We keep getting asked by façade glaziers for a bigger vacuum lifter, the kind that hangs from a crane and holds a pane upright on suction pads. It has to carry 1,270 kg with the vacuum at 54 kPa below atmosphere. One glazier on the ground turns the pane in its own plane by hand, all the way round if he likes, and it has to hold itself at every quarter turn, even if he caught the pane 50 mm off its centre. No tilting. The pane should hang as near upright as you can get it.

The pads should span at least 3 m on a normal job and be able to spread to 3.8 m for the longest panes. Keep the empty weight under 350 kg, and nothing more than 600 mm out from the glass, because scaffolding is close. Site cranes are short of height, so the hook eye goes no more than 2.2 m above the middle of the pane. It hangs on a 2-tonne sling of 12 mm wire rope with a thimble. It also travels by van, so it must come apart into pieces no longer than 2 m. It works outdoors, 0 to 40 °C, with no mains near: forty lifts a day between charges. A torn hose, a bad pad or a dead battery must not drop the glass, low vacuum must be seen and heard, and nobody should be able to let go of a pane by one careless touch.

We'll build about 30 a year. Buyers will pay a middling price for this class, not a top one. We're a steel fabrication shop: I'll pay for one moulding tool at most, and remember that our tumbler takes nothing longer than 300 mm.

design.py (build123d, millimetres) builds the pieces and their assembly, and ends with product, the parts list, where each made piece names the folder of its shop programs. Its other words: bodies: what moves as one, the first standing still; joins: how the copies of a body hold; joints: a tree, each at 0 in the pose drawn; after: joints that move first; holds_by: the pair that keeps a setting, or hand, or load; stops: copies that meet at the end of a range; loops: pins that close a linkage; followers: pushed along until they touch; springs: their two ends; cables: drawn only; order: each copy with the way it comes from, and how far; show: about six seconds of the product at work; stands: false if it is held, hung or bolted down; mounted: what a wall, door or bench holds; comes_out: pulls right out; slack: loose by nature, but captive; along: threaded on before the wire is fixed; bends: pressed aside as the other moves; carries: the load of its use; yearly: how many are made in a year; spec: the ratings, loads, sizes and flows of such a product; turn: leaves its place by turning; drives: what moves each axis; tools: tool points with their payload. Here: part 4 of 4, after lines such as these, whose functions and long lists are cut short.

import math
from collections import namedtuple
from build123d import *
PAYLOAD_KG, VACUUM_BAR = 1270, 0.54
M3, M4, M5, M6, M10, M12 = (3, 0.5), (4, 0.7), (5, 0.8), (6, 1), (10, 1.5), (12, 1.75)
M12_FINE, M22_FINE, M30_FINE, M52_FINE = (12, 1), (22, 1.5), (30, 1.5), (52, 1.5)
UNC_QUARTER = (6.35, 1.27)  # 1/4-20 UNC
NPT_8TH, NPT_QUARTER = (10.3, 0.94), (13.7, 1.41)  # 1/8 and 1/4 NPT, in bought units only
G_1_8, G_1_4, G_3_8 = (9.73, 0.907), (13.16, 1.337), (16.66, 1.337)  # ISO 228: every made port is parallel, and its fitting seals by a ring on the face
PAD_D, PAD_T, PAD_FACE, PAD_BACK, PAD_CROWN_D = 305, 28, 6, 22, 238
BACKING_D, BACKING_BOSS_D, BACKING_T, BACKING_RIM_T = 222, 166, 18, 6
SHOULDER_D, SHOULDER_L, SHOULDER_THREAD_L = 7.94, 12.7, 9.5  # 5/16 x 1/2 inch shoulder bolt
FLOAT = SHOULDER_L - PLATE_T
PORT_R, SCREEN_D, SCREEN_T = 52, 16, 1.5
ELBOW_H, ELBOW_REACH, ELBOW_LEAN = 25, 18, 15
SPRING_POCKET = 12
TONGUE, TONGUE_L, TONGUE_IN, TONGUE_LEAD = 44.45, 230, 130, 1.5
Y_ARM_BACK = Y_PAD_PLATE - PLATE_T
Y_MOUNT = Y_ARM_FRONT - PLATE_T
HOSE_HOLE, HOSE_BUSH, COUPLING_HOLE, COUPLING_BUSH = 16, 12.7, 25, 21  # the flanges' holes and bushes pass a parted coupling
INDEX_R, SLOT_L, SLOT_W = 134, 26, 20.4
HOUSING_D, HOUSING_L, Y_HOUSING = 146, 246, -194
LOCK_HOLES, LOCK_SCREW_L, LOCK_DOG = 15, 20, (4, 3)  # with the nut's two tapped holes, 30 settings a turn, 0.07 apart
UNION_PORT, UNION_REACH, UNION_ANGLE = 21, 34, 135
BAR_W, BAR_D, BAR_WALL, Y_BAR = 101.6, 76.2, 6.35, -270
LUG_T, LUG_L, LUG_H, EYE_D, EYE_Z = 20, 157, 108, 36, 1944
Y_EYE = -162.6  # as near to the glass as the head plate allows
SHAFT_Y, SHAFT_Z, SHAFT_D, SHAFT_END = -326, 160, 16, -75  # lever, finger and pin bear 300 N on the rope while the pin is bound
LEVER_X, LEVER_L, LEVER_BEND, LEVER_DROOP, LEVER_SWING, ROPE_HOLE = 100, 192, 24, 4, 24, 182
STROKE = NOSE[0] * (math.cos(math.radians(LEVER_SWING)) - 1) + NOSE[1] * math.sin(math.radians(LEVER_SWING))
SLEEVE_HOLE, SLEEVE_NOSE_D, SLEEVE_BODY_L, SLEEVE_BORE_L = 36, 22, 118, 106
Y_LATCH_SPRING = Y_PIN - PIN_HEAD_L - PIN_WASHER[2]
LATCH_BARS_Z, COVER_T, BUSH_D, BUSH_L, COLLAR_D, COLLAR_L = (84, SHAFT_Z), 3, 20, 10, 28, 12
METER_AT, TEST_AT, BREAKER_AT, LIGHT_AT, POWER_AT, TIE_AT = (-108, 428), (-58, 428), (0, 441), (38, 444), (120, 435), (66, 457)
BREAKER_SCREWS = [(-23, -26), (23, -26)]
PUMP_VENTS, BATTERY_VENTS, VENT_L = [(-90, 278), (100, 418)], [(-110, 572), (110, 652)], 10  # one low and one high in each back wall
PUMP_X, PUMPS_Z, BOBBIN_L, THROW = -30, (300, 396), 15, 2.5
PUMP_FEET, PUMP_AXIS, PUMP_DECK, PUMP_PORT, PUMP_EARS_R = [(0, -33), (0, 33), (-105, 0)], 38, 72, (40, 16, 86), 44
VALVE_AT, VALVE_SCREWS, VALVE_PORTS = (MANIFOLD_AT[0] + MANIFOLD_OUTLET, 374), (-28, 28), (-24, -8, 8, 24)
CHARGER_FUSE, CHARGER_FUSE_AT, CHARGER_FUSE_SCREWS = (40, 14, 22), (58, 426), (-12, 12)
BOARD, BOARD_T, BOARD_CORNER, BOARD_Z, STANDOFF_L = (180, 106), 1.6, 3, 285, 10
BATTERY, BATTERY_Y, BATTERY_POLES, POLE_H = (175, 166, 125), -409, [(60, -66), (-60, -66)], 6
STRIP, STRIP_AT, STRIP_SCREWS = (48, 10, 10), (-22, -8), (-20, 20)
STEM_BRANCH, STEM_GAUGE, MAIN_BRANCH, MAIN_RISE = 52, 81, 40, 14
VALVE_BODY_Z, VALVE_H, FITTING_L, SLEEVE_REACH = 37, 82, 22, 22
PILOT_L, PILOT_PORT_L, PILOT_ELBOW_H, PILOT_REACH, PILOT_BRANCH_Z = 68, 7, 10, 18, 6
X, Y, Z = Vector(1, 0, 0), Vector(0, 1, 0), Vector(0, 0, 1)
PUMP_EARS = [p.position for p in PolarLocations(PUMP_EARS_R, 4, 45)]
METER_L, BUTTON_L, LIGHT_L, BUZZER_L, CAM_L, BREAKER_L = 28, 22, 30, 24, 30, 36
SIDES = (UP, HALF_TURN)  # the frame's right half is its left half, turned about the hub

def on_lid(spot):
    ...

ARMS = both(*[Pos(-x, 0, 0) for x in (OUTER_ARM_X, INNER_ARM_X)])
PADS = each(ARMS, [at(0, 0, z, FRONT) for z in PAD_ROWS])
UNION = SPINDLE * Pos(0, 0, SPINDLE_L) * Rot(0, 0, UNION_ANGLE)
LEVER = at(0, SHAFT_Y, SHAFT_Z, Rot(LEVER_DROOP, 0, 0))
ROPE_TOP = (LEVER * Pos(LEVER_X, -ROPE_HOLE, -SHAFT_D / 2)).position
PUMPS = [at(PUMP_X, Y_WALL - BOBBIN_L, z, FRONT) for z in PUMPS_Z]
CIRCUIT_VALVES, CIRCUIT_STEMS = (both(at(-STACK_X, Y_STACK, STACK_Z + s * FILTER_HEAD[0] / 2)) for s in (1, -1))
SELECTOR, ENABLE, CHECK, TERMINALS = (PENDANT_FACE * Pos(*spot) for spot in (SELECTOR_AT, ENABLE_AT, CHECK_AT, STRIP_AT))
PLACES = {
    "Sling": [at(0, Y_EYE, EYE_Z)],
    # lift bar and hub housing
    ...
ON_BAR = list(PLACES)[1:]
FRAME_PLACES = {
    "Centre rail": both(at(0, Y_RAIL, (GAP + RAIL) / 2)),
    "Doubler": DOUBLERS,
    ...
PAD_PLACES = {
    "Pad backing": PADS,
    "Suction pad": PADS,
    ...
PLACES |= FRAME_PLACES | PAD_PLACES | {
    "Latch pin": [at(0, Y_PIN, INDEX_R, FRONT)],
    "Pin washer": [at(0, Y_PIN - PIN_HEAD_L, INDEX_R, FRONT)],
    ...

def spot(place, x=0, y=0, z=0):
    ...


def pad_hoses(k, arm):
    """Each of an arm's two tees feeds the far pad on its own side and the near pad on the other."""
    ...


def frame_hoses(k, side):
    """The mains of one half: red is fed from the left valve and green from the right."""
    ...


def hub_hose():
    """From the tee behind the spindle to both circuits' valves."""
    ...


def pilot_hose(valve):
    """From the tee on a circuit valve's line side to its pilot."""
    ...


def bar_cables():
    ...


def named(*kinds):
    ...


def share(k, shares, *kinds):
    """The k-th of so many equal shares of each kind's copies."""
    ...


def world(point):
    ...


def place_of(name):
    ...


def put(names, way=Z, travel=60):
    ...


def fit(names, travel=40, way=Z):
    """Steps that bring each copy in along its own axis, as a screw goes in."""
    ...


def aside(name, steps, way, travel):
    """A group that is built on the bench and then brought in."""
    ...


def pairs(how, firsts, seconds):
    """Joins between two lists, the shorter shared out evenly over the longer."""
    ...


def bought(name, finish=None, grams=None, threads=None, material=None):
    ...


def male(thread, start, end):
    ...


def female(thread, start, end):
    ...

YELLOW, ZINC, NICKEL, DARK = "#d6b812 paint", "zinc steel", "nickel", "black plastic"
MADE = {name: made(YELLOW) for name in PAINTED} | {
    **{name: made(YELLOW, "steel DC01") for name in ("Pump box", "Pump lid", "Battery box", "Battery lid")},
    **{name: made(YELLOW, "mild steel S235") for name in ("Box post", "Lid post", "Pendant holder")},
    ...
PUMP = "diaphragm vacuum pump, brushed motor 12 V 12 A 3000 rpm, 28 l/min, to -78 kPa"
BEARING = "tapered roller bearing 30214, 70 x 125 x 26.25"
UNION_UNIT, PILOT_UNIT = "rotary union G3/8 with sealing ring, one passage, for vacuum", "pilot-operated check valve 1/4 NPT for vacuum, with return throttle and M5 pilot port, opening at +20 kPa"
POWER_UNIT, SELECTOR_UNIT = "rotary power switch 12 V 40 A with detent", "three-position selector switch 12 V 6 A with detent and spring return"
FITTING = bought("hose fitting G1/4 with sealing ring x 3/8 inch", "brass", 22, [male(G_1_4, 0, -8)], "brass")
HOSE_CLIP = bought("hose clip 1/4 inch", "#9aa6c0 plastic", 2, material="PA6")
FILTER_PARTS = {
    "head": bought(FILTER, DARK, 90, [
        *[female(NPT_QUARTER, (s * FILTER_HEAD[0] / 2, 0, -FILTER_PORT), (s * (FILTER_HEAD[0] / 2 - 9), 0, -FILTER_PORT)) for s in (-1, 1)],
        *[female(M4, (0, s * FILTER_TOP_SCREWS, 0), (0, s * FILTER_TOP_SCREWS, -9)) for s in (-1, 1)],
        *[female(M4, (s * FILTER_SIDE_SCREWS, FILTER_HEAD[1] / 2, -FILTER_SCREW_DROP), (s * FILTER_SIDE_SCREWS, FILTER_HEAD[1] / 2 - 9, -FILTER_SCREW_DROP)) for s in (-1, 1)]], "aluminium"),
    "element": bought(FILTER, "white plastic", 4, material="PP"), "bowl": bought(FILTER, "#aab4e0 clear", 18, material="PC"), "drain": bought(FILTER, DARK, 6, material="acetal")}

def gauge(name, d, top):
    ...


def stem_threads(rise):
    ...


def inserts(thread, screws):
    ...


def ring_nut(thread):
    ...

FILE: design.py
BOUGHT = {name: bought(standard) for standard, names in {
    "ISO4017 M16x160": ["Splice bolt"], "ISO4017 M16x110": ["Hub bolt"], "ISO4017 M12x35": ["Arm bolt"], "ISO4017 M10x130": ["Joint bolt"], "ISO4017 M5x12": ["Strap bolt"],
    "ISO7040 M16": ["Splice nut", "Hub nut"], "ISO7040 M12": ["Arm nut", "Dog nut"], "ISO7040 M10": ["Joint nut"], "ISO7040 M5": ["Case nut"], "ISO10511 M3": ["Lead clip nut"],
    "ISO7089 M16": ["Splice washer"], "ISO7089 M12": ["Arm washer"], "ISO7089 M10": ["Joint washer"], "ISO4017 M5x10": ["Pole bolt"], "ISO4762 M6x65": ["Lid screw"],
    "ISO7045 M5x12": ["Case screw"], "ISO7045 M4x30": ["Pump head screw"], "ISO7045 M3x10": ["Lead clip screw"],
    "ISO4026 M6x8 thread lock": ["Collar screw"], "ISO4762 M10x35 thread lock": ["Spindle screw"], "ISO4762 M6x8 thread lock": ["Box screw"],
    "ISO7045 M5x10 thread lock": ["Cover screw"], "ISO7045 M5x8 thread lock": ["Pump mount screw"], "ISO7045 M4x12 thread lock": ["Filter screw"],
    "ISO7045 M4x10 thread lock": ["Unit screw", "Main filter screw"], "ISO7045 M4x8 thread lock": ["Panel screw"], "ISO7045 M3x6 thread lock": ["Board screw", "Standoff screw", "Clip screw", "Arm clip screw"],
    "TAPPING 3.5x19": ["Pendant screw"]}.items() for name in names} | {
    "Sling": bought("wire rope sling 12 mm with thimble, 2000 kg", "#3a3358 paint", 380, material="steel"),
    "Bearing cup": bought(BEARING, "steel", 420, material="bearing steel 100Cr6"),
    "Bearing cone": bought(BEARING, "steel", 830, material="bearing steel 100Cr6"),
    "Nut locking screw": bought("dog-point set screw DIN 915 M6 x 20, thread lock", "blackened steel", 3, [male(M6, 0, LOCK_SCREW_L - LOCK_DOG[1])], "steel"),
    "Pin head bush": bought("PTFE-lined wrapped bush ISO 3547 20 x 23 x 25", "bronze", 20, material="phosphor bronze"),
    "Pin shank bush": bought("PTFE-lined wrapped bush ISO 3547 16 x 18 x 15", "bronze", 6, material="phosphor bronze"),
    "Pin washer": bought("shim washer 17 x 22 x 1.5", "steel", 2, material="stainless steel 304"),
    "Shaft seal": bought("radial lip seal 80 x 125 x 13", "black rubber", 130, material="rubber NBR"),
    "Hub shim": bought("laminated shim washer 17 x 40, peeled to suit", "steel", 8, material="stainless steel 304"),
    "Grease nipple": bought("grease nipple DIN 71412 M6", ZINC, 3, [male(M6, 0, -5)], "steel"),
    "Union stem": bought(UNION_UNIT, NICKEL, 60, [male(G_3_8, 0, -12)], "brass"),
    "Union body": bought(UNION_UNIT, NICKEL, 90, material="brass"),
    "Hub tee": bought("branch tee G3/8 with sealing ring x 3/8 inch hose", "brass", 70, [male(G_3_8, 0, -12)], "brass"),
    "Lever bush": bought("flanged bush 16 x 20 x 12", "bronze", 10, material="sintered bronze"),
    "Cross pin": bought("spring pin ISO 8752 6 x 28", "blackened steel", 4, material="spring steel"),
    "Lever collar": bought("shaft collar DIN 705 A 16", ZINC, 38, [female(M6, (0, SHAFT_D / 2, COLLAR_L / 2), (0, COLLAR_D / 2, COLLAR_L / 2))], "steel"),

    "Lever grip": bought("tapered push-on rubber grip 16 x 100", "black rubber", 30, material="rubber EPDM"),
    "Rope stop": bought("swaged stop sleeve for 4 mm wire rope", "copper", 8, material="copper"),
    "Rope ferrule": bought("swage ferrule for 4 mm wire rope", "copper", 16, material="copper"),
    "Pump housing": bought(PUMP, "aluminium", 330, [*[female(M4, p + Z * PUMP_DECK, p + Z * (PUMP_DECK - 10)) for p in PUMP_EARS], *[female(M5, (x, y, 0), (x, y, 10)) for x, y in PUMP_FEET[:2]]], "aluminium"),
    "Pump motor": bought(PUMP, ZINC, 720, [female(M5, (*PUMP_FEET[2], 0), (*PUMP_FEET[2], 10))], "steel"),
    "Pump rotor": bought(PUMP, "steel", 560, material="steel"),
    "Pump rod": bought(PUMP, "aluminium", 25, material="aluminium"),
    "Pump diaphragm": bought(PUMP, "black rubber", 11, material="rubber EPDM"),
    "Pump head": bought(PUMP, "black paint", 230, [female(NPT_8TH, (PUMP_PORT[0], s * PUMP_PORT[1], PUMP_PORT[2]), (PUMP_PORT[0] - 9, s * PUMP_PORT[1], PUMP_PORT[2])) for s in (-1, 1)], "aluminium"),
    "Pump mount": bought("anti-vibration mount 16 x 15, 40 Shore A, steel M5 stud and insert", "black rubber", 10, [male(M5, BOBBIN_L, BOBBIN_L + 8), female(M5, 0, 8)]),
    "Check valve": bought("check valve 1/8 NPT x 1/4 inch hose", "brass", 28, [male(NPT_8TH, 0, -8)], "brass"),
    "Pump fitting": bought("hose fitting 1/8 NPT x 1/4 inch", "brass", 14, [male(NPT_8TH, 0, -8)], "brass"),
    "Release valve": bought("solenoid reversing valve 12 V 7 W, vacuum when dead", "#2c2f36 paint", 380, [female(M4, (0, y, 0), (0, y, 10)) for y in VALVE_SCREWS], "aluminium"),
    "Manifold fitting": FITTING, "Tank fitting": FITTING,
    "Valve fitting": bought("run tee 1/4 NPT x 3/8 inch hose, with a branch for 4 mm hose", "brass", 28, [male(NPT_QUARTER, 0, -8)], "brass"),
    "Pilot elbow": bought("swivel elbow M5 with sealing ring x 4 mm hose", NICKEL, 7, [male(M5, 0, -5)], "brass"),
    "Relief valve": bought("relief valve G1/8 with sealing ring, +50 kPa, tight under vacuum", "brass", 25, [male(G_1_8, 0, -8)], "brass"),
    "Vacuum switch": bought("adjustable vacuum switch G1/4 with sealing ring, changeover 15 A", ZINC, 150, [male(G_1_4, 0, -8)], "steel"),
    **{f"{name} {part}": words for name in ("Main filter", "Filter") for part, words in FILTER_PARTS.items()},
    "Riser elbow": bought("elbow 1/4 NPT x 3/8 inch hose", NICKEL, 30, [male(NPT_QUARTER, 0, -8)], "brass"),
    "Grommet": bought("push-in grommet 10 x 14 x 2", "black rubber", 1, material="rubber EPDM"),
    "Main gauge stem": bought("gauge tee 1/4 NPT x 3/8 inch hose x 1/8 NPT", NICKEL, 150, stem_threads(MAIN_RISE), "brass"),
    "Gauge stem": bought("gauge cross 1/4 NPT x 3/8 inch hose x 1/8 NPT", "#77705a paint", 140, stem_threads(0), "brass"),
    **gauge("Main gauge", 55, 100), **gauge("Circuit gauge", 42, 0),
    "Buzzer": bought("panel buzzer 12 V 30 mA, 103 dBA", DARK, 20, [male(M22_FINE, 0, -BUZZER_L)], "PA6"),
    "Lift light": bought("panel LED lamp 12 V 0.3 W", "#b9b4ff plastic", 20, [male(M22_FINE, 0, -LIGHT_L)], "PC"),
    "Battery gauge": bought("battery gauge 12 V 20 mA, 52 mm", "#1c2438 plastic", 60, [male(M52_FINE, 0, -METER_L)], "PC"),
    "Test button": bought("sealed push button 12 V 2 A", DARK, 8, [male(M12_FINE, 0, -BUTTON_L)], "PA6"),
    "Enable button": bought("guarded push button 12 V 2 A", DARK, 14, [male(M12_FINE, 0, -BUTTON_L)], "PA6"),
    "Power switch": bought(POWER_UNIT, "#39456b plastic", 70, [male(M30_FINE, 0, -CAM_L)], "PA6"),
    "Power knob": bought(POWER_UNIT, DARK, 10, material="PA6"),
    "Selector switch": bought(SELECTOR_UNIT, DARK, 45, [male(M30_FINE, 0, -CAM_L)], "PA6"),
    "Selector knob": bought(SELECTOR_UNIT, DARK, 10, material="PA6"),
    "Vent": bought("hooded vent M22x1.5 with insect screen", DARK, 8, [male(M22_FINE, 0, -VENT_L)], "PA6"),
    "Lamp nut": ring_nut(M22_FINE), "Vent nut": ring_nut(M22_FINE), "Battery gauge nut": ring_nut(M52_FINE), "Button nut": ring_nut(M12_FINE), "Switch nut": ring_nut(M30_FINE),
    "Gland nut": ring_nut((16, 1.5)), "Pendant gland nut": ring_nut((12, 1.5)),
    "Circuit breaker": bought("thermal circuit breaker 12 V 35 A", "#39456b plastic", 55, [female(M4, (x, y, 0), (x, y, -9)) for x, y in BREAKER_SCREWS], "PA6"),
    "Harness anchor": bought("cable tie anchor with M4 insert", DARK, 3, [female(M4, 0, 9)], "PA6"),
    "Board standoff": bought("hexagon standoff M3 x 10, tapped through", "brass", 2, [female(M3, 0, STANDOFF_L)], "brass"),
    "Cable gland": bought("cable gland M16x1.5 for 5 to 10 mm", "#4a5060 plastic", 10, [male((16, 1.5), 0, -8)], "PA6"),
    "Cord gland": bought("cable gland M16x1.5 with bend guard, for 5 to 10 mm", DARK, 14, [male((16, 1.5), 0, -8)], "PA6"),
    "Terminal strip": bought("terminal strip, 6 poles 5 A, with M3 inserts", DARK, 12, inserts(M3, STRIP_SCREWS), "PA6"),
    "Strip screw": bought("pan head sealing screw M3 x 8 with O-ring, thread lock", "steel", 1, [male(M3, 0, -8)], "stainless steel 304"),
    "Charger fuse": bought("blade fuse 7.5 A 32 V in a holder with M4 inserts", DARK, 18, inserts(M4, CHARGER_FUSE_SCREWS), "PA6"),
    "Pendant gland": bought("cable gland M12x1.5 for 3 to 6.5 mm", "#aeb3bd plastic", 6, [male((12, 1.5), 0, -8)], "PA6"),
    "Battery": bought("sealed lead-acid battery 12 V 26 Ah", "#33363b plastic", 8400,
                      [female(M5, (x, y, BATTERY[2] + POLE_H), (x, y, BATTERY[2] + POLE_H - 10)) for x, y in BATTERY_POLES], "ABS"),
    "Battery fuse": bought("terminal fuse 40 A 58 V with holder and boot", "#a01820 plastic", 45, material="copper"),
    "Pole lug": bought("right-angle crimp lug M5 for 4 mm2", "tin", 4, material="copper"),
    "Charger": bought("battery charger 100-240 V, 12 V 4 A, double insulated, with fused lead", "#a9adb5 plastic", 750, material="ABS V0"),
    "Lead clip": HOSE_CLIP, "Arm clip": HOSE_CLIP,
    "Rail clip": bought("twin hose clip 3/8 inch", "#9aa6c0 plastic", 4, material="PA6"),
    "Coupling clip": bought("twin hose clip 3/8 inch on a stand-off", "#9aa6c0 plastic", 6, material="PA6"),
    "Battery plug": bought("keyed battery connector pair 50 A", "#a01820 plastic", 60, material="PC"),
    "Cord connector": bought("keyed in-line connector pair with screw lock, 6 poles 5 A", "#5c606c plastic", 45, material="PA6"),
    "Mains plug": bought("mains plug of the charger", DARK, 25, material="PVC"),
    **{name: bought(f"ribbed tube plug {size}", "#4b4a55 plastic", 18, material="HDPE") for name, size in (("Flange plug", "2 x 3 inch"), ("Rail plug", "2.5 inch square"), ("Arm plug", "2 inch square"))},
    "Post bush": bought(f"snap bush {HOSE_BUSH} bore for a {HOSE_HOLE} hole", DARK, 1, material="PA6"),
    "Flange bush": bought(f"snap bush {COUPLING_BUSH} bore for a {COUPLING_HOLE} hole", DARK, 2, material="PA6"),
    "Tank band": bought("worm-drive band clamp 80-100 x 12", "#2a3358 paint", 30, material="stainless steel 304") | {"flexible": True},
    "Circuit valve": bought(PILOT_UNIT, "#8c8468 paint", 260, [male(NPT_QUARTER, 0, -8), female(NPT_QUARTER, VALVE_H, VALVE_H - 10)], "brass"),
    "Pilot cylinder": bought(PILOT_UNIT, "aluminium", 50, [female(M5, (-PILOT_L, 0, VALVE_BODY_Z), (PILOT_PORT_L - PILOT_L, 0, VALVE_BODY_Z))], "aluminium"),
    "Main tee": bought("push-in hose tee 3/8 inch", NICKEL, 35, material="brass"),
    "Arm tee": bought("push-in reducing hose tee 1/4 x 3/8 inch", NICKEL, 28, material="brass"),
    "Main coupling": bought("self-sealing quick coupling for 3/8 inch hose", NICKEL, 40, material="brass"),
    "Arm coupling": bought("self-sealing quick coupling for 1/4 inch hose", NICKEL, 36, material="brass"),
    "Hitch pin": bought("cotterless hitch pin 1/2 inch with spring ball detent", ZINC, 85, material="steel"),
    "Pad screen": bought("filter screen 16 mm, 60 mesh", "steel", 1, material="stainless steel 304"),
    "Pad bolt": bought("socket shoulder bolt 5/16 x 1/2 inch, 1/4-20, thread lock", "#3b3f52 paint", 11, [male(UNC_QUARTER, 0, -SHOULDER_THREAD_L)], "alloy steel 42CrMo4"),
    "Pad elbow": bought("swivel elbow G1/8 with sealing ring x 1/4 inch hose", NICKEL, 24, [male(G_1_8, 0, -8)], "brass")}

PAD_COUNT = len(PADS)
ON_ARM = ("Pad arm", "Arm plate", "Arm extension", "Arm tongue", "Arm plug", "Hitch pin", "Arm clip", "Arm clip screw", "Arm tee", "Arm coupling", "Pad plate", "Pad spring")
NUT_TURNS, ARM_DRAW, ARM_SWING = 17, 28, 90
POSTS = ("Hub post", "Valve post", "Hose post")
LEVER_PARTS = ("Release lever", "Latch finger", "Cross pin", "Lever collar", "Collar screw", "Lever grip", "Rope stop")

# Welds are MIG: fillets, but plug welds on the tongues, and filled grooves where bar and cheeks stand on the round housing.
# The enclosures' corners, the tanks and the flush ends of sleeves and spacers are TIG.
# Plugs, seals, bushes and the spring pin are drawn as seated, without their ribs or oversize
JOINS = [
    *[[rail, post, "weld"] for rail in named("Centre rail") for post in named(*POSTS) + named("Flange tube")[::2]],
    *pairs("weld", named("Doubler"), named("Centre rail")), *pairs("weld", named("Doubler cap"), named("Doubler")),
    *pairs("weld", named("Outer rail"), named("Flange tube")[1::2]), *pairs("weld", named("Outer rail"), named("Outer post")),
    *pairs("weld", named("Tank plate"), named("Valve post")),
    *pairs("weld", named("Mount plate")[::2], named("Outer post")), *pairs("weld", named("Mount plate")[1::2], named("Hose post")),
    *pairs("weld", named("Bolt spacer"), named("Flange tube")), *pairs("weld", named("Hub sleeve"), named("Hub post")), *pairs("weld", named("Hub cheek"), named("Hub plate")),
    *pairs("weld", named("Tank cap"), named("Tank shell")), *pairs("weld", named("Tank floor"), named("Tank shell")),
    *pairs("weld", named("Arm plate"), named("Pad arm")), *pairs("weld", named("Arm tongue"), named("Arm extension")),
    *[join for k in range(4) for join in pairs("weld", share(k, 4, "Pad plate"), share(k, 4, "Arm extension") + 2 * share(k, 4, "Pad arm"))],
    *pairs("weld", named("Hub housing", "Pin sleeve", "Latch cheek", "Box bracket"), named("Lower bar")),
    *pairs("weld", named("Latch cheek"), named("Hub housing")), *pairs("weld", named("Head cap", "Lift lug"), named("Head rib")),
    *[[bar, cheek, "weld"] for bar in named("Latch bar") for cheek in named("Latch cheek")],
    *pairs("weld", named("Head stub", "Head cap"), named("Upper bar")), *pairs("weld", named("Head cap", "Head plate"), named("Head stub")),
    *pairs("weld", named("Head cap", "Head plate"), named("Lift lug")),
    *pairs("weld", named("Box post"), named("Pump box", "Battery box")), *pairs("weld", named("Lid post"), named("Pump lid", "Battery lid")),
    *pairs("press", named("Bearing cup", "Shaft seal"), named("Hub housing")), *pairs("press", named("Pin head bush", "Pin shank bush"), named("Pin sleeve")),
    *pairs("press", named("Lever bush"), named("Latch cheek")),
    *pairs("press", named("Cross pin"), named("Latch finger", "Release lever")), *pairs("press", named("Lever grip"), named("Release lever")),
    *pairs("press", named("Flange plug"), named("Flange tube")), *pairs("press", named("Rail plug"), named("Outer rail")), *pairs("press", named("Arm plug"), named("Arm extension")),
    *pairs("snap", named("Post bush"), named("Hose post")), *pairs("snap", named("Flange bush"), named("Flange tube")),
    *pairs("snap", named("Hitch pin"), named("Pad arm")),
    *pairs("overmould", named("Suction pad"), named("Pad backing")), *pairs("press", named("Pad screen"), named("Suction pad")),
    *pairs("clamp", named("Tank band"), named("Tank shell")), *pairs("clamp", named("Tank band"), named("Tank plate")),
    *pairs("glue", named("Pump gasket", "Battery gasket", "Pendant gasket"), named("Pump box", "Battery box", "Pendant case")), ["Battery mat-1", "Battery box-1", "glue"],
    *pairs("glue", named("Arm bolt"), named("Mount plate")),  # thread lock, so that a nut going on can't turn its bolt back out
    ["Grommet-1", "Pump box-1", "snap"], *pairs("rests", named("Pendant case", "Battery plug", "Cord connector"), named("Pendant holder", "Battery", "Pump box"))]


def centre_section():
    return [put(["Centre rail-1"]), put(named(*POSTS), -Z), *fit(named("Hub sleeve"), 80), put(["Centre rail-2"], -Z), *fit(named("Flange tube")[::2], way=-X), *fit(named("Doubler")), *fit(named("Doubler cap")),
            put(named("Tank plate") + named("Mount plate")[1::2], Y), *spacers(0), *spacers(2),
            *aside("hub plate", [put(["Hub plate-1"]), put(named("Hub cheek"), Y), put(["Spindle-1"], Y, 320), *fit(named("Spindle screw", "Hub tee"))], -Y, 120),
            put(named("Hub shim"), Y), *fit(named("Hub bolt"), 115), *fit(named("Hub nut"), 25)]


def spacers(flange):
    return fit(share(flange, 4, "Bolt spacer"), 55)


def outer_section(k):
    flange, rails = named("Flange tube")[2 * k + 1], share(k, 2, "Outer rail")
    steps = [put([flange]), put(rails, X * (2 * k - 1)), put(share(k, 2, "Outer post"), -Y, 80), put([named("Mount plate")[2 * k]], Y), *spacers(2 * k + 1)]
    return aside(f"outer section {k + 1}", steps, X * (2 * k - 1), 80)


def pad_arm(k):
    plates = share(k, 4, "Pad plate")
    steps = aside(f"arm {k + 1}", [put(share(k, 4, "Pad arm")), put(share(k, 4, "Arm plate"), -Y), put(plates[2:], Y)], Y, 60)
    for end, (extension, tongue) in enumerate(zip(share(k, 4, "Arm extension"), share(k, 4, "Arm tongue"))):
        way = (spot(place_of(extension), z=1) - place_of(extension).position)
        steps += aside(f"extension {2 * k + end + 1}", [put([extension]), put([tongue], -way, 120), put([plates[end]], Y)], way, TONGUE_IN + 20)
    return steps


def pad(k):
    backing, rubber, screen, spring = share(k, PAD_COUNT, "Pad backing", "Suction pad", "Pad screen", "Pad spring")
    return aside(f"pad {k + 1}", [put([backing]), {"put": [rubber], "in_place": "poured"}, put([screen], Y, 20), put([spring], -Y, 30)], Y, 50)


def circuit(k):
    head = share(k, 2, "Filter head", "Filter element", "Filter bowl", "Filter drain")
    screws, way = share(k, 2, "Filter screw"), Z * (1 - 2 * k)
    stack = [put(head), put(share(k, 2, "Circuit valve", "Pilot cylinder"), way, 20), put(share(k, 2, "Valve fitting"), way, 20), put(share(k, 2, "Gauge stem"), -way, 20),
             *fit(share(k, 2, "Pilot elbow"), 20), put(share(k, 2, "Circuit gauge", "Circuit gauge dial"), -Y, 20), put(share(k, 2, "Filter bracket"), -Y), put(screws[:2], -Y)]
    tank = [put(share(k, 2, "Tank shell")), *fit(share(k, 2, "Tank cap", "Tank floor")), *fit(share(k, 2, "Tank fitting"))]
    return [*aside(f"circuit valve {k + 1}", stack, -Y, 80), put(screws[2:], -Y), *aside(f"tank {k + 1}", tank, -Y, 100), {"put": share(k, 2, "Tank band"), "in_place": "threaded"}]


def lower_bar():
    lever = [put(["Release lever-1"]), put(["Lever collar-2"], -X, 160), put(["Lever grip-1"], spot(LEVER, y=-1) - LEVER.position, 130)]
    steps = [put(["Hub housing-1"]), put(["Lower bar-1"]), put(["Pin sleeve-1"], Y, 130), put(["Latch cheek-1"], -X), put(["Latch cheek-2"], X), put(named("Box bracket", "Latch bar"), -Y),
             *fit(named("Lever bush", "Grease nipple"), 20), put(["Pin shank bush-1"], -Y), put(["Latch spring-1"], Y, 130), put(["Pin washer-1"], Y), put(["Pin head bush-1"], Y),
             put(["Bearing cup-1", "Bearing cone-1"], Y), put(["Bearing cup-2", "Bearing cone-2"], -Y), put(["Shaft seal-1"], Y),
             {"put": ["Latch finger-1"], "path": [[0, -20, 0], [0, 0, 80]]}, *aside("lever", lever, X, 160), put(["Lever collar-1"], -X, 30), *fit(named("Collar screw"), 20), *fit(["Cross pin-1"], 80),
             put(["Latch dog-1"], Z, 110), put(["Latch pin-1"], Y, 200), put(["Dog nut-1"], -Y, 50), put(["Latch cover-1"], -Y), *fit(named("Cover screw"))]
    return [*aside("lower bar", steps, -Y, 300), put(["Spindle nut-1"], -Y), put(["Nut locking screw-1"], -Y), put(["Shaft seal-2"], -Y), put(named("Union stem", "Union body"), -Y)]


def pump_box():
    steps = [put(["Pump box-1"]), put(share(0, 2, "Box post"), -Y, 160), put(["Pump gasket-1"], -Y), put(["Grommet-1"], -Z, 20),
             *fit(share(0, 2, "Vent"), 20), *fit(["Cord gland-1", *named("Cable gland")[:2]]), *fit(share(0, 2, "Vent nut") + named("Gland nut")[:3], 20)]
    for k in range(2):
        unit = share(k, 2, "Pump housing", "Pump motor", "Pump rotor", "Pump rod", "Pump diaphragm", "Pump head")
        steps += aside(f"pump {k + 1}", [put(unit), *fit(share(k, 2, "Pump head screw", "Check valve", "Pump fitting")), put(share(k, 2, "Pump mount"), Y, 20)], -Y, 160)
    air_filter = [put(named("Main filter head", "Main filter element", "Main filter bowl", "Main filter drain")), put(["Riser elbow-1"], X, 20), put(["Main gauge stem-1"], -X, 20),
                  put(named("Main gauge", "Main gauge dial"), -Y, 20)]
    steps += [*aside("manifold", [put(["Line manifold-1"]), *fit(named("Manifold fitting", "Vacuum switch", "Relief valve"))], -Y, 160), put(named("Release valve", "Charger fuse"), -Y, 160), *fit(named("Pump mount screw", "Unit screw")),
              *aside("main filter", air_filter, -Z, 60), *fit(named("Main filter screw"), 20), *fit(["Buzzer-1"]), *fit(["Lamp nut-1"], 25)]
    lid = [put(["Pump lid-1"]), put(share(0, 2, "Lid post"), Y, 70), put(["Battery gauge-1", "Test button-1", "Lift light-1"], -Y), put(named("Power switch", "Power knob"), -Y),
           put(["Battery gauge nut-1", "Button nut-1", "Lamp nut-2", "Switch nut-1"], Y), put(named("Circuit breaker", "Harness anchor", "Board standoff"), Y),
           *fit(named("Panel screw", "Standoff screw")), put(["Relay board-1"], Y), *fit(named("Board screw"))]
    return [*aside("pump box", steps, -Y, 150), *fit(share(0, 2, "Box screw"), 160), *aside("pump lid", lid, -Y, 80), *fit(share(0, 2, "Lid screw"), 80)]


def battery_box():
    steps = [put(["Battery box-1"]), put(share(1, 2, "Box post"), -Y, 160), put(["Battery gasket-1"], -Y), put(["Charger-1"]), put(["Pendant holder-1"], -X),
             *fit(share(1, 2, "Vent"), 20), *fit(share(1, 2, "Vent nut"), 20),
             *fit(named("Lead clip") + ["Cable gland-3"]), *fit(named("Case screw", "Lead clip screw")), *fit(named("Case nut")[2:] + named("Lead clip nut") + ["Gland nut-4"], 20),
             put(["Battery mat-1"], Z, 20), {"put": ["Battery-1"], "path": [[0, 0, 8], [0, -200, 0]]}, {"put": ["Battery strap-1"], "path": [[0, 0, 12], [0, -160, 0]]},
             *fit(named("Strap bolt")), *fit(named("Case nut")[:2], 20), put(named("Battery plug", "Battery fuse", "Pole lug"), Z, 20), *fit(named("Pole bolt"), 15)]
    pendant_lid = [put(["Pendant lid-1"]), put(["Test button-2", "Enable button-1"], -Y), put(named("Selector switch", "Selector knob"), -Y), put(["Button nut-2", "Button nut-3", "Switch nut-2", "Terminal strip-1"], Y),
                   *fit(named("Strip screw"))]
    pendant = [put(["Pendant case-1"]), *fit(["Pendant gland-1"]), *fit(["Pendant gland nut-1"], 15), put(["Pendant gasket-1"], -Y), *aside("pendant lid", pendant_lid, -Y, 50), *fit(named("Pendant screw"))]
    return [*aside("battery box", steps, -Y, 150), *fit(share(1, 2, "Box screw"), 160), *aside("battery lid", [put(["Battery lid-1"]), put(share(1, 2, "Lid post"), Y, 70)], -Y, 80),
            *fit(share(1, 2, "Lid screw"), 80), *aside("pendant", pendant, Z, 60)]


def upper_bars():
    head = [put(["Upper bar-1"]), put(["Head stub-1"], Y), put(["Head cap-1"]), put(["Lift lug-1"]), put(["Head rib-1"], -Y), put(["Head plate-1"], Y)]
    channels = named("Splice channel")
    return [*fit(channels[:2], way=-Y), put(["Bar extension-1"], Z, 220), *fit(channels[2:], way=-Y), *aside("upper bar", head, Z, 220),
            *fit(named("Splice bolt"), 170), *fit(named("Splice washer")), *fit(named("Splice nut"))]


def line_fittings():
    """They come in on their hoses and leads, which hold them."""
    tees, couplings = named("Main tee"), named("Main coupling")
    return [put(tees[::3], Y), put(tees[1::3] + couplings[::4] + couplings[3::4], -Y, 80), put(tees[2::3] + couplings[1::4], -Y, 80), put(couplings[2::4], Y, 80),
            *fit(named("Arm tee", "Arm coupling"), 30, X), put(["Mains plug-1"]), put(named("Cord connector", "Pull handle", "Rope ferrule"), -Y, 120), *fit(["Rope stop-1"], 20)]


ORDER = [
    *centre_section(), *circuit(0), *circuit(1), *lower_bar(), *pump_box(), *battery_box(), *upper_bars(),
    *outer_section(0), *outer_section(1), *fit(named("Joint bolt"), 135), *fit(named("Joint washer"), 32), *fit(named("Joint nut"), 32),
    *fit(named("Arm washer")), *fit(named("Arm bolt")), *[step for k in range(4) for step in pad_arm(k)], *fit(named("Arm nut"), 24), *fit(named("Hitch pin"), 75),
    *fit(named("Flange plug")[::4] + named("Flange plug")[1::4], 30), *fit(named("Flange plug")[2::4] + named("Flange plug")[3::4] + named("Rail plug", "Arm plug"), 30),
    *fit(named("Post bush", "Flange bush"), 15), *fit(named("Rail clip", "Coupling clip", "Arm clip"), 20), *fit(named("Clip screw", "Arm clip screw"), 20),
    *[step for k in range(PAD_COUNT) for step in pad(k)], *fit(named("Pad bolt"), 24), *fit(named("Pad elbow"), 16),
    *line_fittings(), {"put": ["Sling-1"], "in_place": "threaded"}]

RELEASED = {"latch lever": LEVER_SWING}

# The rigid lengths of the vacuum's way, which the hoses link: through a pad, a circuit's filter and valve, the branch to its pilot, and the spindle.
PASSAGES = [
    (spot(PADS[0], PORT_R, 0, PAD_T - BACKING_T + 1), spot(PLACES["Pad elbow"][0], 0, ELBOW_REACH - 3, ELBOW_H), 3),
    (spot(CIRCUIT_STEMS[0], 3 - SLEEVE_REACH, 0, -STEM_BRANCH), spot(PLACES["Valve fitting"][0], z=FITTING_L - 3), 3),
    (spot(PLACES["Valve fitting"][0], 3 - PILOT_REACH, 0, PILOT_BRANCH_Z), spot(PLACES["Valve fitting"][0], z=FITTING_L - 3), 2),
    (spot(PLACES["Hub tee"][0], 3 - SLEEVE_REACH, 0, SLEEVE_REACH), spot(UNION, UNION_REACH - 3, 0, UNION_PORT), 4)]

product = {
    "name": "Vacuum glass lifter with sixteen suction pads and manual rotation",
    "yearly": 30,
    "pieces": {name: {"folder": name.lower().replace(" ", "_"), **words} for name, words in MADE.items()} | BOUGHT,
    "bodies": {
        "bar": named(*ON_BAR), "frame": named(*[kind for kind in FRAME_PLACES if kind not in (*ON_ARM, "Arm nut")]), "sling": ["Sling-1"],
        **{f"arm {k + 1}": share(k, 4, *ON_ARM) for k in range(4)}, **{f"nut {k}": [name] for k, name in enumerate(named("Arm nut"), 1)},
        "lever": named(*LEVER_PARTS), "pin": named("Latch pin", "Pin washer", "Latch dog", "Dog nut"), "handle": named("Pull handle", "Rope ferrule"),
        "power knob": ["Power knob-1"], "selector knob": ["Selector knob-1"],
        **{f"{part} {k}": [f"Pump {part}-{k}"] for part in ("rotor", "rod") for k in (1, 2)},
        **{f"pad {k + 1}": share(k, PAD_COUNT, *PAD_PLACES) for k in range(PAD_COUNT)}},
    "joins": JOINS,
    "joints": [
        {"name": "swing", "type": "hinge", "on": "bar", "moves": "sling", "at": world((0, Y_EYE, EYE_Z)), "axis": [1, 0, 0], "slack": True},
        # An off-centre load binds the pin, so that it cannot be let go until the glazier holds the pane's edge.
        # Endless, and latched each quarter turn. The crane first hoists the lifter clear of the floor
        {"name": "rotation", "type": "hinge", "on": "bar", "moves": "frame", "at": world((0, Y_BAR, 0)), "axis": [0, 1, 0], "after": RELEASED, "holds_by": ["Latch pin-1", "Hub plate-1"]},
        {"name": "latch lever", "type": "hinge", "on": "bar", "moves": "lever", "at": world(LEVER.position), "axis": [1, 0, 0], "range": [0, LEVER_SWING], "holds_by": "hand"},
        {"name": "latch pin", "type": "slide", "on": "bar", "moves": "pin", "at": world((0, Y_BAR, INDEX_R)), "axis": [0, -1, 0], "range": [0, round(STROKE, 2)]},
        # The rope has one length: the handle only rises as it goes slack, and a pull on it works the lever
        {"name": "pull rope", "type": "cord", "on": "lever", "moves": "handle", "at": world(ROPE_TOP), "axis": [0, 0, -1], "range": [-150, 0]},
        {"name": "power", "type": "hinge", "on": "bar", "moves": "power knob", "at": world(spot(on_lid(POWER_AT))), "axis": [0, 1, 0], "range": [0, 60], "holds_by": ["Power switch-1", "Power knob-1"]},
        # It stays at attach (-45), and springs back from release (45), which works only while the enable button is held.
        {"name": "selector", "type": "hinge", "on": "bar", "moves": "selector knob", "at": world(spot(SELECTOR)), "axis": [0, 1, 0], "range": [-45, 45], "holds_by": ["Selector switch-1", "Selector knob-1"]},
        *[joint for k, pump in enumerate(PUMPS, 1) for joint in (
            {"name": f"pump {k}", "type": "hinge", "on": "bar", "moves": f"rotor {k}", "at": world(spot(pump, -80, 0, PUMP_AXIS)), "axis": [1, 0, 0]},
            {"name": f"pump rod {k}", "type": "hinge", "on": f"rotor {k}", "moves": f"rod {k}", "at": world(spot(pump, 0, THROW, PUMP_AXIS)), "axis": [1, 0, 0]})],
        # An arm is set upright or across: its four nuts come off, it is drawn off the bolts, turned the way its hoses allow, and bolted on again.
        # With the outer arms across, the pads spread over 4260 mm. An arm also moves to the innermost plate, with its bolts set there in fresh thread lock; extensions and outer sections come off
        *[{"name": f"arm nut {k}", "type": "screw", "on": "frame", "moves": f"nut {k}", "at": world(place.position), "axis": [0, 1, 0], "pitch": M12[1], "range": [0, 360 * NUT_TURNS], "comes_out": True}
          for k, place in enumerate(PLACES["Arm nut"], 1)],
        *[{"name": f"arm {k + 1}", "type": "turn-slide", "on": "frame", "moves": f"arm {k + 1}", "at": world(spot(arm, y=Y_MOUNT)), "axis": [0, 1, 0], "range": {"slide": [0, ARM_DRAW], "turn": [-ARM_SWING, 0]},
           "comes_out": True, "after": {**{f"arm nut {4 * k + n}": 360 * NUT_TURNS for n in (1, 2, 3, 4)}, f"arm {k + 1}.slide": ARM_DRAW}, "holds_by": [f"Arm nut-{4 * k + 1}", f"Arm plate-{k + 1}"]}
          for k, arm in enumerate(ARMS)],
        # A pad also rocks a little on its six bolts
        *[{"name": f"float {k}", "type": "slide", "on": f"arm {(k + 3) // 4}", "moves": f"pad {k}", "at": world(spot(place, z=PAD_T)), "axis": [0, -1, 0], "range": [0, round(FLOAT, 2)]} for k, place in enumerate(PADS, 1)]],
    # The lever's stroke ends where its finger presses the dog against the upper latch bar.
    "stops": [
        {"joint": "latch lever", "at": 0, "between": ["Latch finger-1", "Lower bar-1"]}, {"joint": "latch lever", "at": LEVER_SWING, "between": ["Latch finger-1", "Latch dog-1"]},
        {"joint": "latch pin", "at": 0, "between": ["Latch dog-1", "Pin sleeve-1"]}, {"joint": "latch pin", "at": round(STROKE, 2), "between": ["Latch dog-1", "Latch bar-2"]},
        *[{"joint": f"float {k + 1}", "at": end, "between": [share(k, PAD_COUNT, kind)[0], f"Pad plate-{k + 1}"]} for k in range(PAD_COUNT) for end, kind in ((0, "Pad bolt"), (round(FLOAT, 2), "Pad backing"))]],
    "followers": [{"joint": "latch pin", "between": ["Latch dog-1", "Latch finger-1"], "toward": -1}],
    "loops": [{"type": "slot", "between": ["bar", f"rod {k}"], "at": world(spot(pump, z=PUMP_DECK + 1)), "axis": [1, 0, 0], "along": [0, 1, 0]} for k, pump in enumerate(PUMPS, 1)],
    "bends": [list(pair) for pair in zip(named("Pump diaphragm"), named("Pump rod"))],
    "springs": [
        {"copy": "Latch spring-1", "from": ["pin", world((0, Y_LATCH_SPRING, INDEX_R))], "to": ["bar", world((0, Y_HOUSING - SLEEVE_BORE_L, INDEX_R))]},
        *[{"copy": f"Pad spring-{k}", "from": [f"pad {k}", world(spot(place, z=PAD_T - SPRING_POCKET))], "to": [f"arm {(k + 3) // 4}", world(spot(place, z=-Y_ARM_BACK))]} for k, place in enumerate(PADS, 1)]],
    # The pumps are the only motors: the frame is turned by hand, and the crane lifts.
    "drives": [{"joint": f"pump {k}", "by": [f"Pump motor-{k}", f"Pump rotor-{k}"], "rated": 0.35, "peak": 1.0, "speed": 18000} for k in (1, 2)],
    "tools": [{"on": f"Suction pad-{k}", "at": world(spot(place, z=PAD_FACE)), "payload_kg": PAYLOAD_KG / PAD_COUNT} for k, place in enumerate(PADS, 1)],
    # Vacuum. Pad, screen, coupling, tees (with the circuit's tank and gauge), filter, circuit valve, hub tee, spindle, union, main filter,
    #   manifold with both switches and the relief valve, release valve, inlet check valves, pumps, silencer, the box's vents.
    #   Each circuit valve is a check valve, so the switches read the worse circuit and a leak in one leaves the other shut.
    #   One line crosses the hub: a blocked circuit shows on its own gauge only, and both gauges are read before a lift.
    #   Set by the circuits' gauges, the pumps stop at -66 kPa and start again at -58, and the lift light is on from -54.
    #   For release the pumps blow: a hose from each valve's line side takes the pressure to its pilot, which lifts the poppet at +20 kPa.
    #   The return throttles keep the line over that while only one valve is open, and the relief valve keeps it under +50 kPa.
    #   Hose is cut at each tee and coupling and pushed in; here it runs through them
    # Rails. Battery, 12 V 26 Ah: 40 A fuse on its pole, battery plug, power switch, 35 A breaker, board (XT60), 26 A on 4 mm2.
    #   Pumps 1 and 2, 12 A each and 34 A at the start: 40 A relays K1 and K2, 15 A fuses F2 and F3, XT60 plugs, a red and a black lead of 2.5 mm2.
    # Control, 12 V 1 A from fuse F1 on the board; each of these has a cable of its own, and a keyed header that takes no other lead:
    #   run switch (starts the pumps), lift switch (changes over from buzzer to lift light), release valve 0.6 A, light, battery gauge, test button.
    #   Attach sets latching relay K3: top-up and alarm stay on, whatever befalls selector, cord or supply, until a release resets it.
    # Pendant, 12 V 50 mA from fuse F4, on six cores: the selector gives release relay K5 its plus and the enable button its minus.
    # Alarm, 30 mA from the control rail or the board's own 9 V cell: the buzzer sounds on low vacuum, a flat battery or loss of power.
    # Charger, 12 V 4 A, fused in its lead: by a 7.5 A fuse and 4 mm2 to the power switch's live terminal, and to the board's ground.
    # A cable ends at its plug or terminal; the plug bodies and spade connectors are left out
    # Nothing is earthed: all is 12 V behind a double-insulated charger. Green is the colour of the second vacuum circuit's hose.
    # There is no stop button: the power switch cuts both pumps, the dead valve keeps the pads' vacuum, and the buzzer sounds if a load is attached.
    "cables": [*[hose for k, arm in enumerate(ARMS) for hose in pad_hoses(k, arm)], *[hose for k, side in enumerate(SIDES) for hose in frame_hoses(k, side)], hub_hose(), *bar_cables(),
               *[pilot_hose(valve) for valve in CIRCUIT_VALVES]],
    "order": ORDER,
    "show": [
        {"move": {"power": 60, "selector": -45}, "seconds": 0.4},
        {"move": {"pump 1": 1440, "pump 2": 1440, **{f"float {k + 1}": 6 for k in range(PAD_COUNT)}}, "seconds": 0.8},
        {"light": True, "seconds": 0.3},
        {"move": {"swing": 3, **RELEASED}, "seconds": 0.6},
        {"move": {"rotation": 90, "swing": 0}, "seconds": 1.8},
        {"move": {"latch lever": 0}, "seconds": 0.3},
        {"move": RELEASED, "seconds": 0.3},
        {"move": {"rotation": 180}, "seconds": 1.6},
        {"move": {"latch lever": 0}, "seconds": 0.3},
        {"move": {"selector": 45, "pump 1": 2160, "pump 2": 2160, **{f"float {k + 1}": 0 for k in range(PAD_COUNT)}}, "seconds": 0.6}],
    "carries": [{"on": named("Suction pad"), "newtons": round(PAYLOAD_KG * 9.81)}],
    "stands": False,
    "mounted": ["Lift lug-1"],  # it hangs by this eye, and is not bolted down
    "spec": {"grams": 319000, "volts": 12, "watts": 312, "use": "outdoor", "celsius": [0, 40],
             "loads": [{"joint": "rotation", "newton_metres": 620}],
             "flows": [{"of": "air", "bar": -VACUUM_BAR, "in": world(inlet), "out": world(outlet), "bore": bore} for inlet, outlet, bore in PASSAGES]},
}
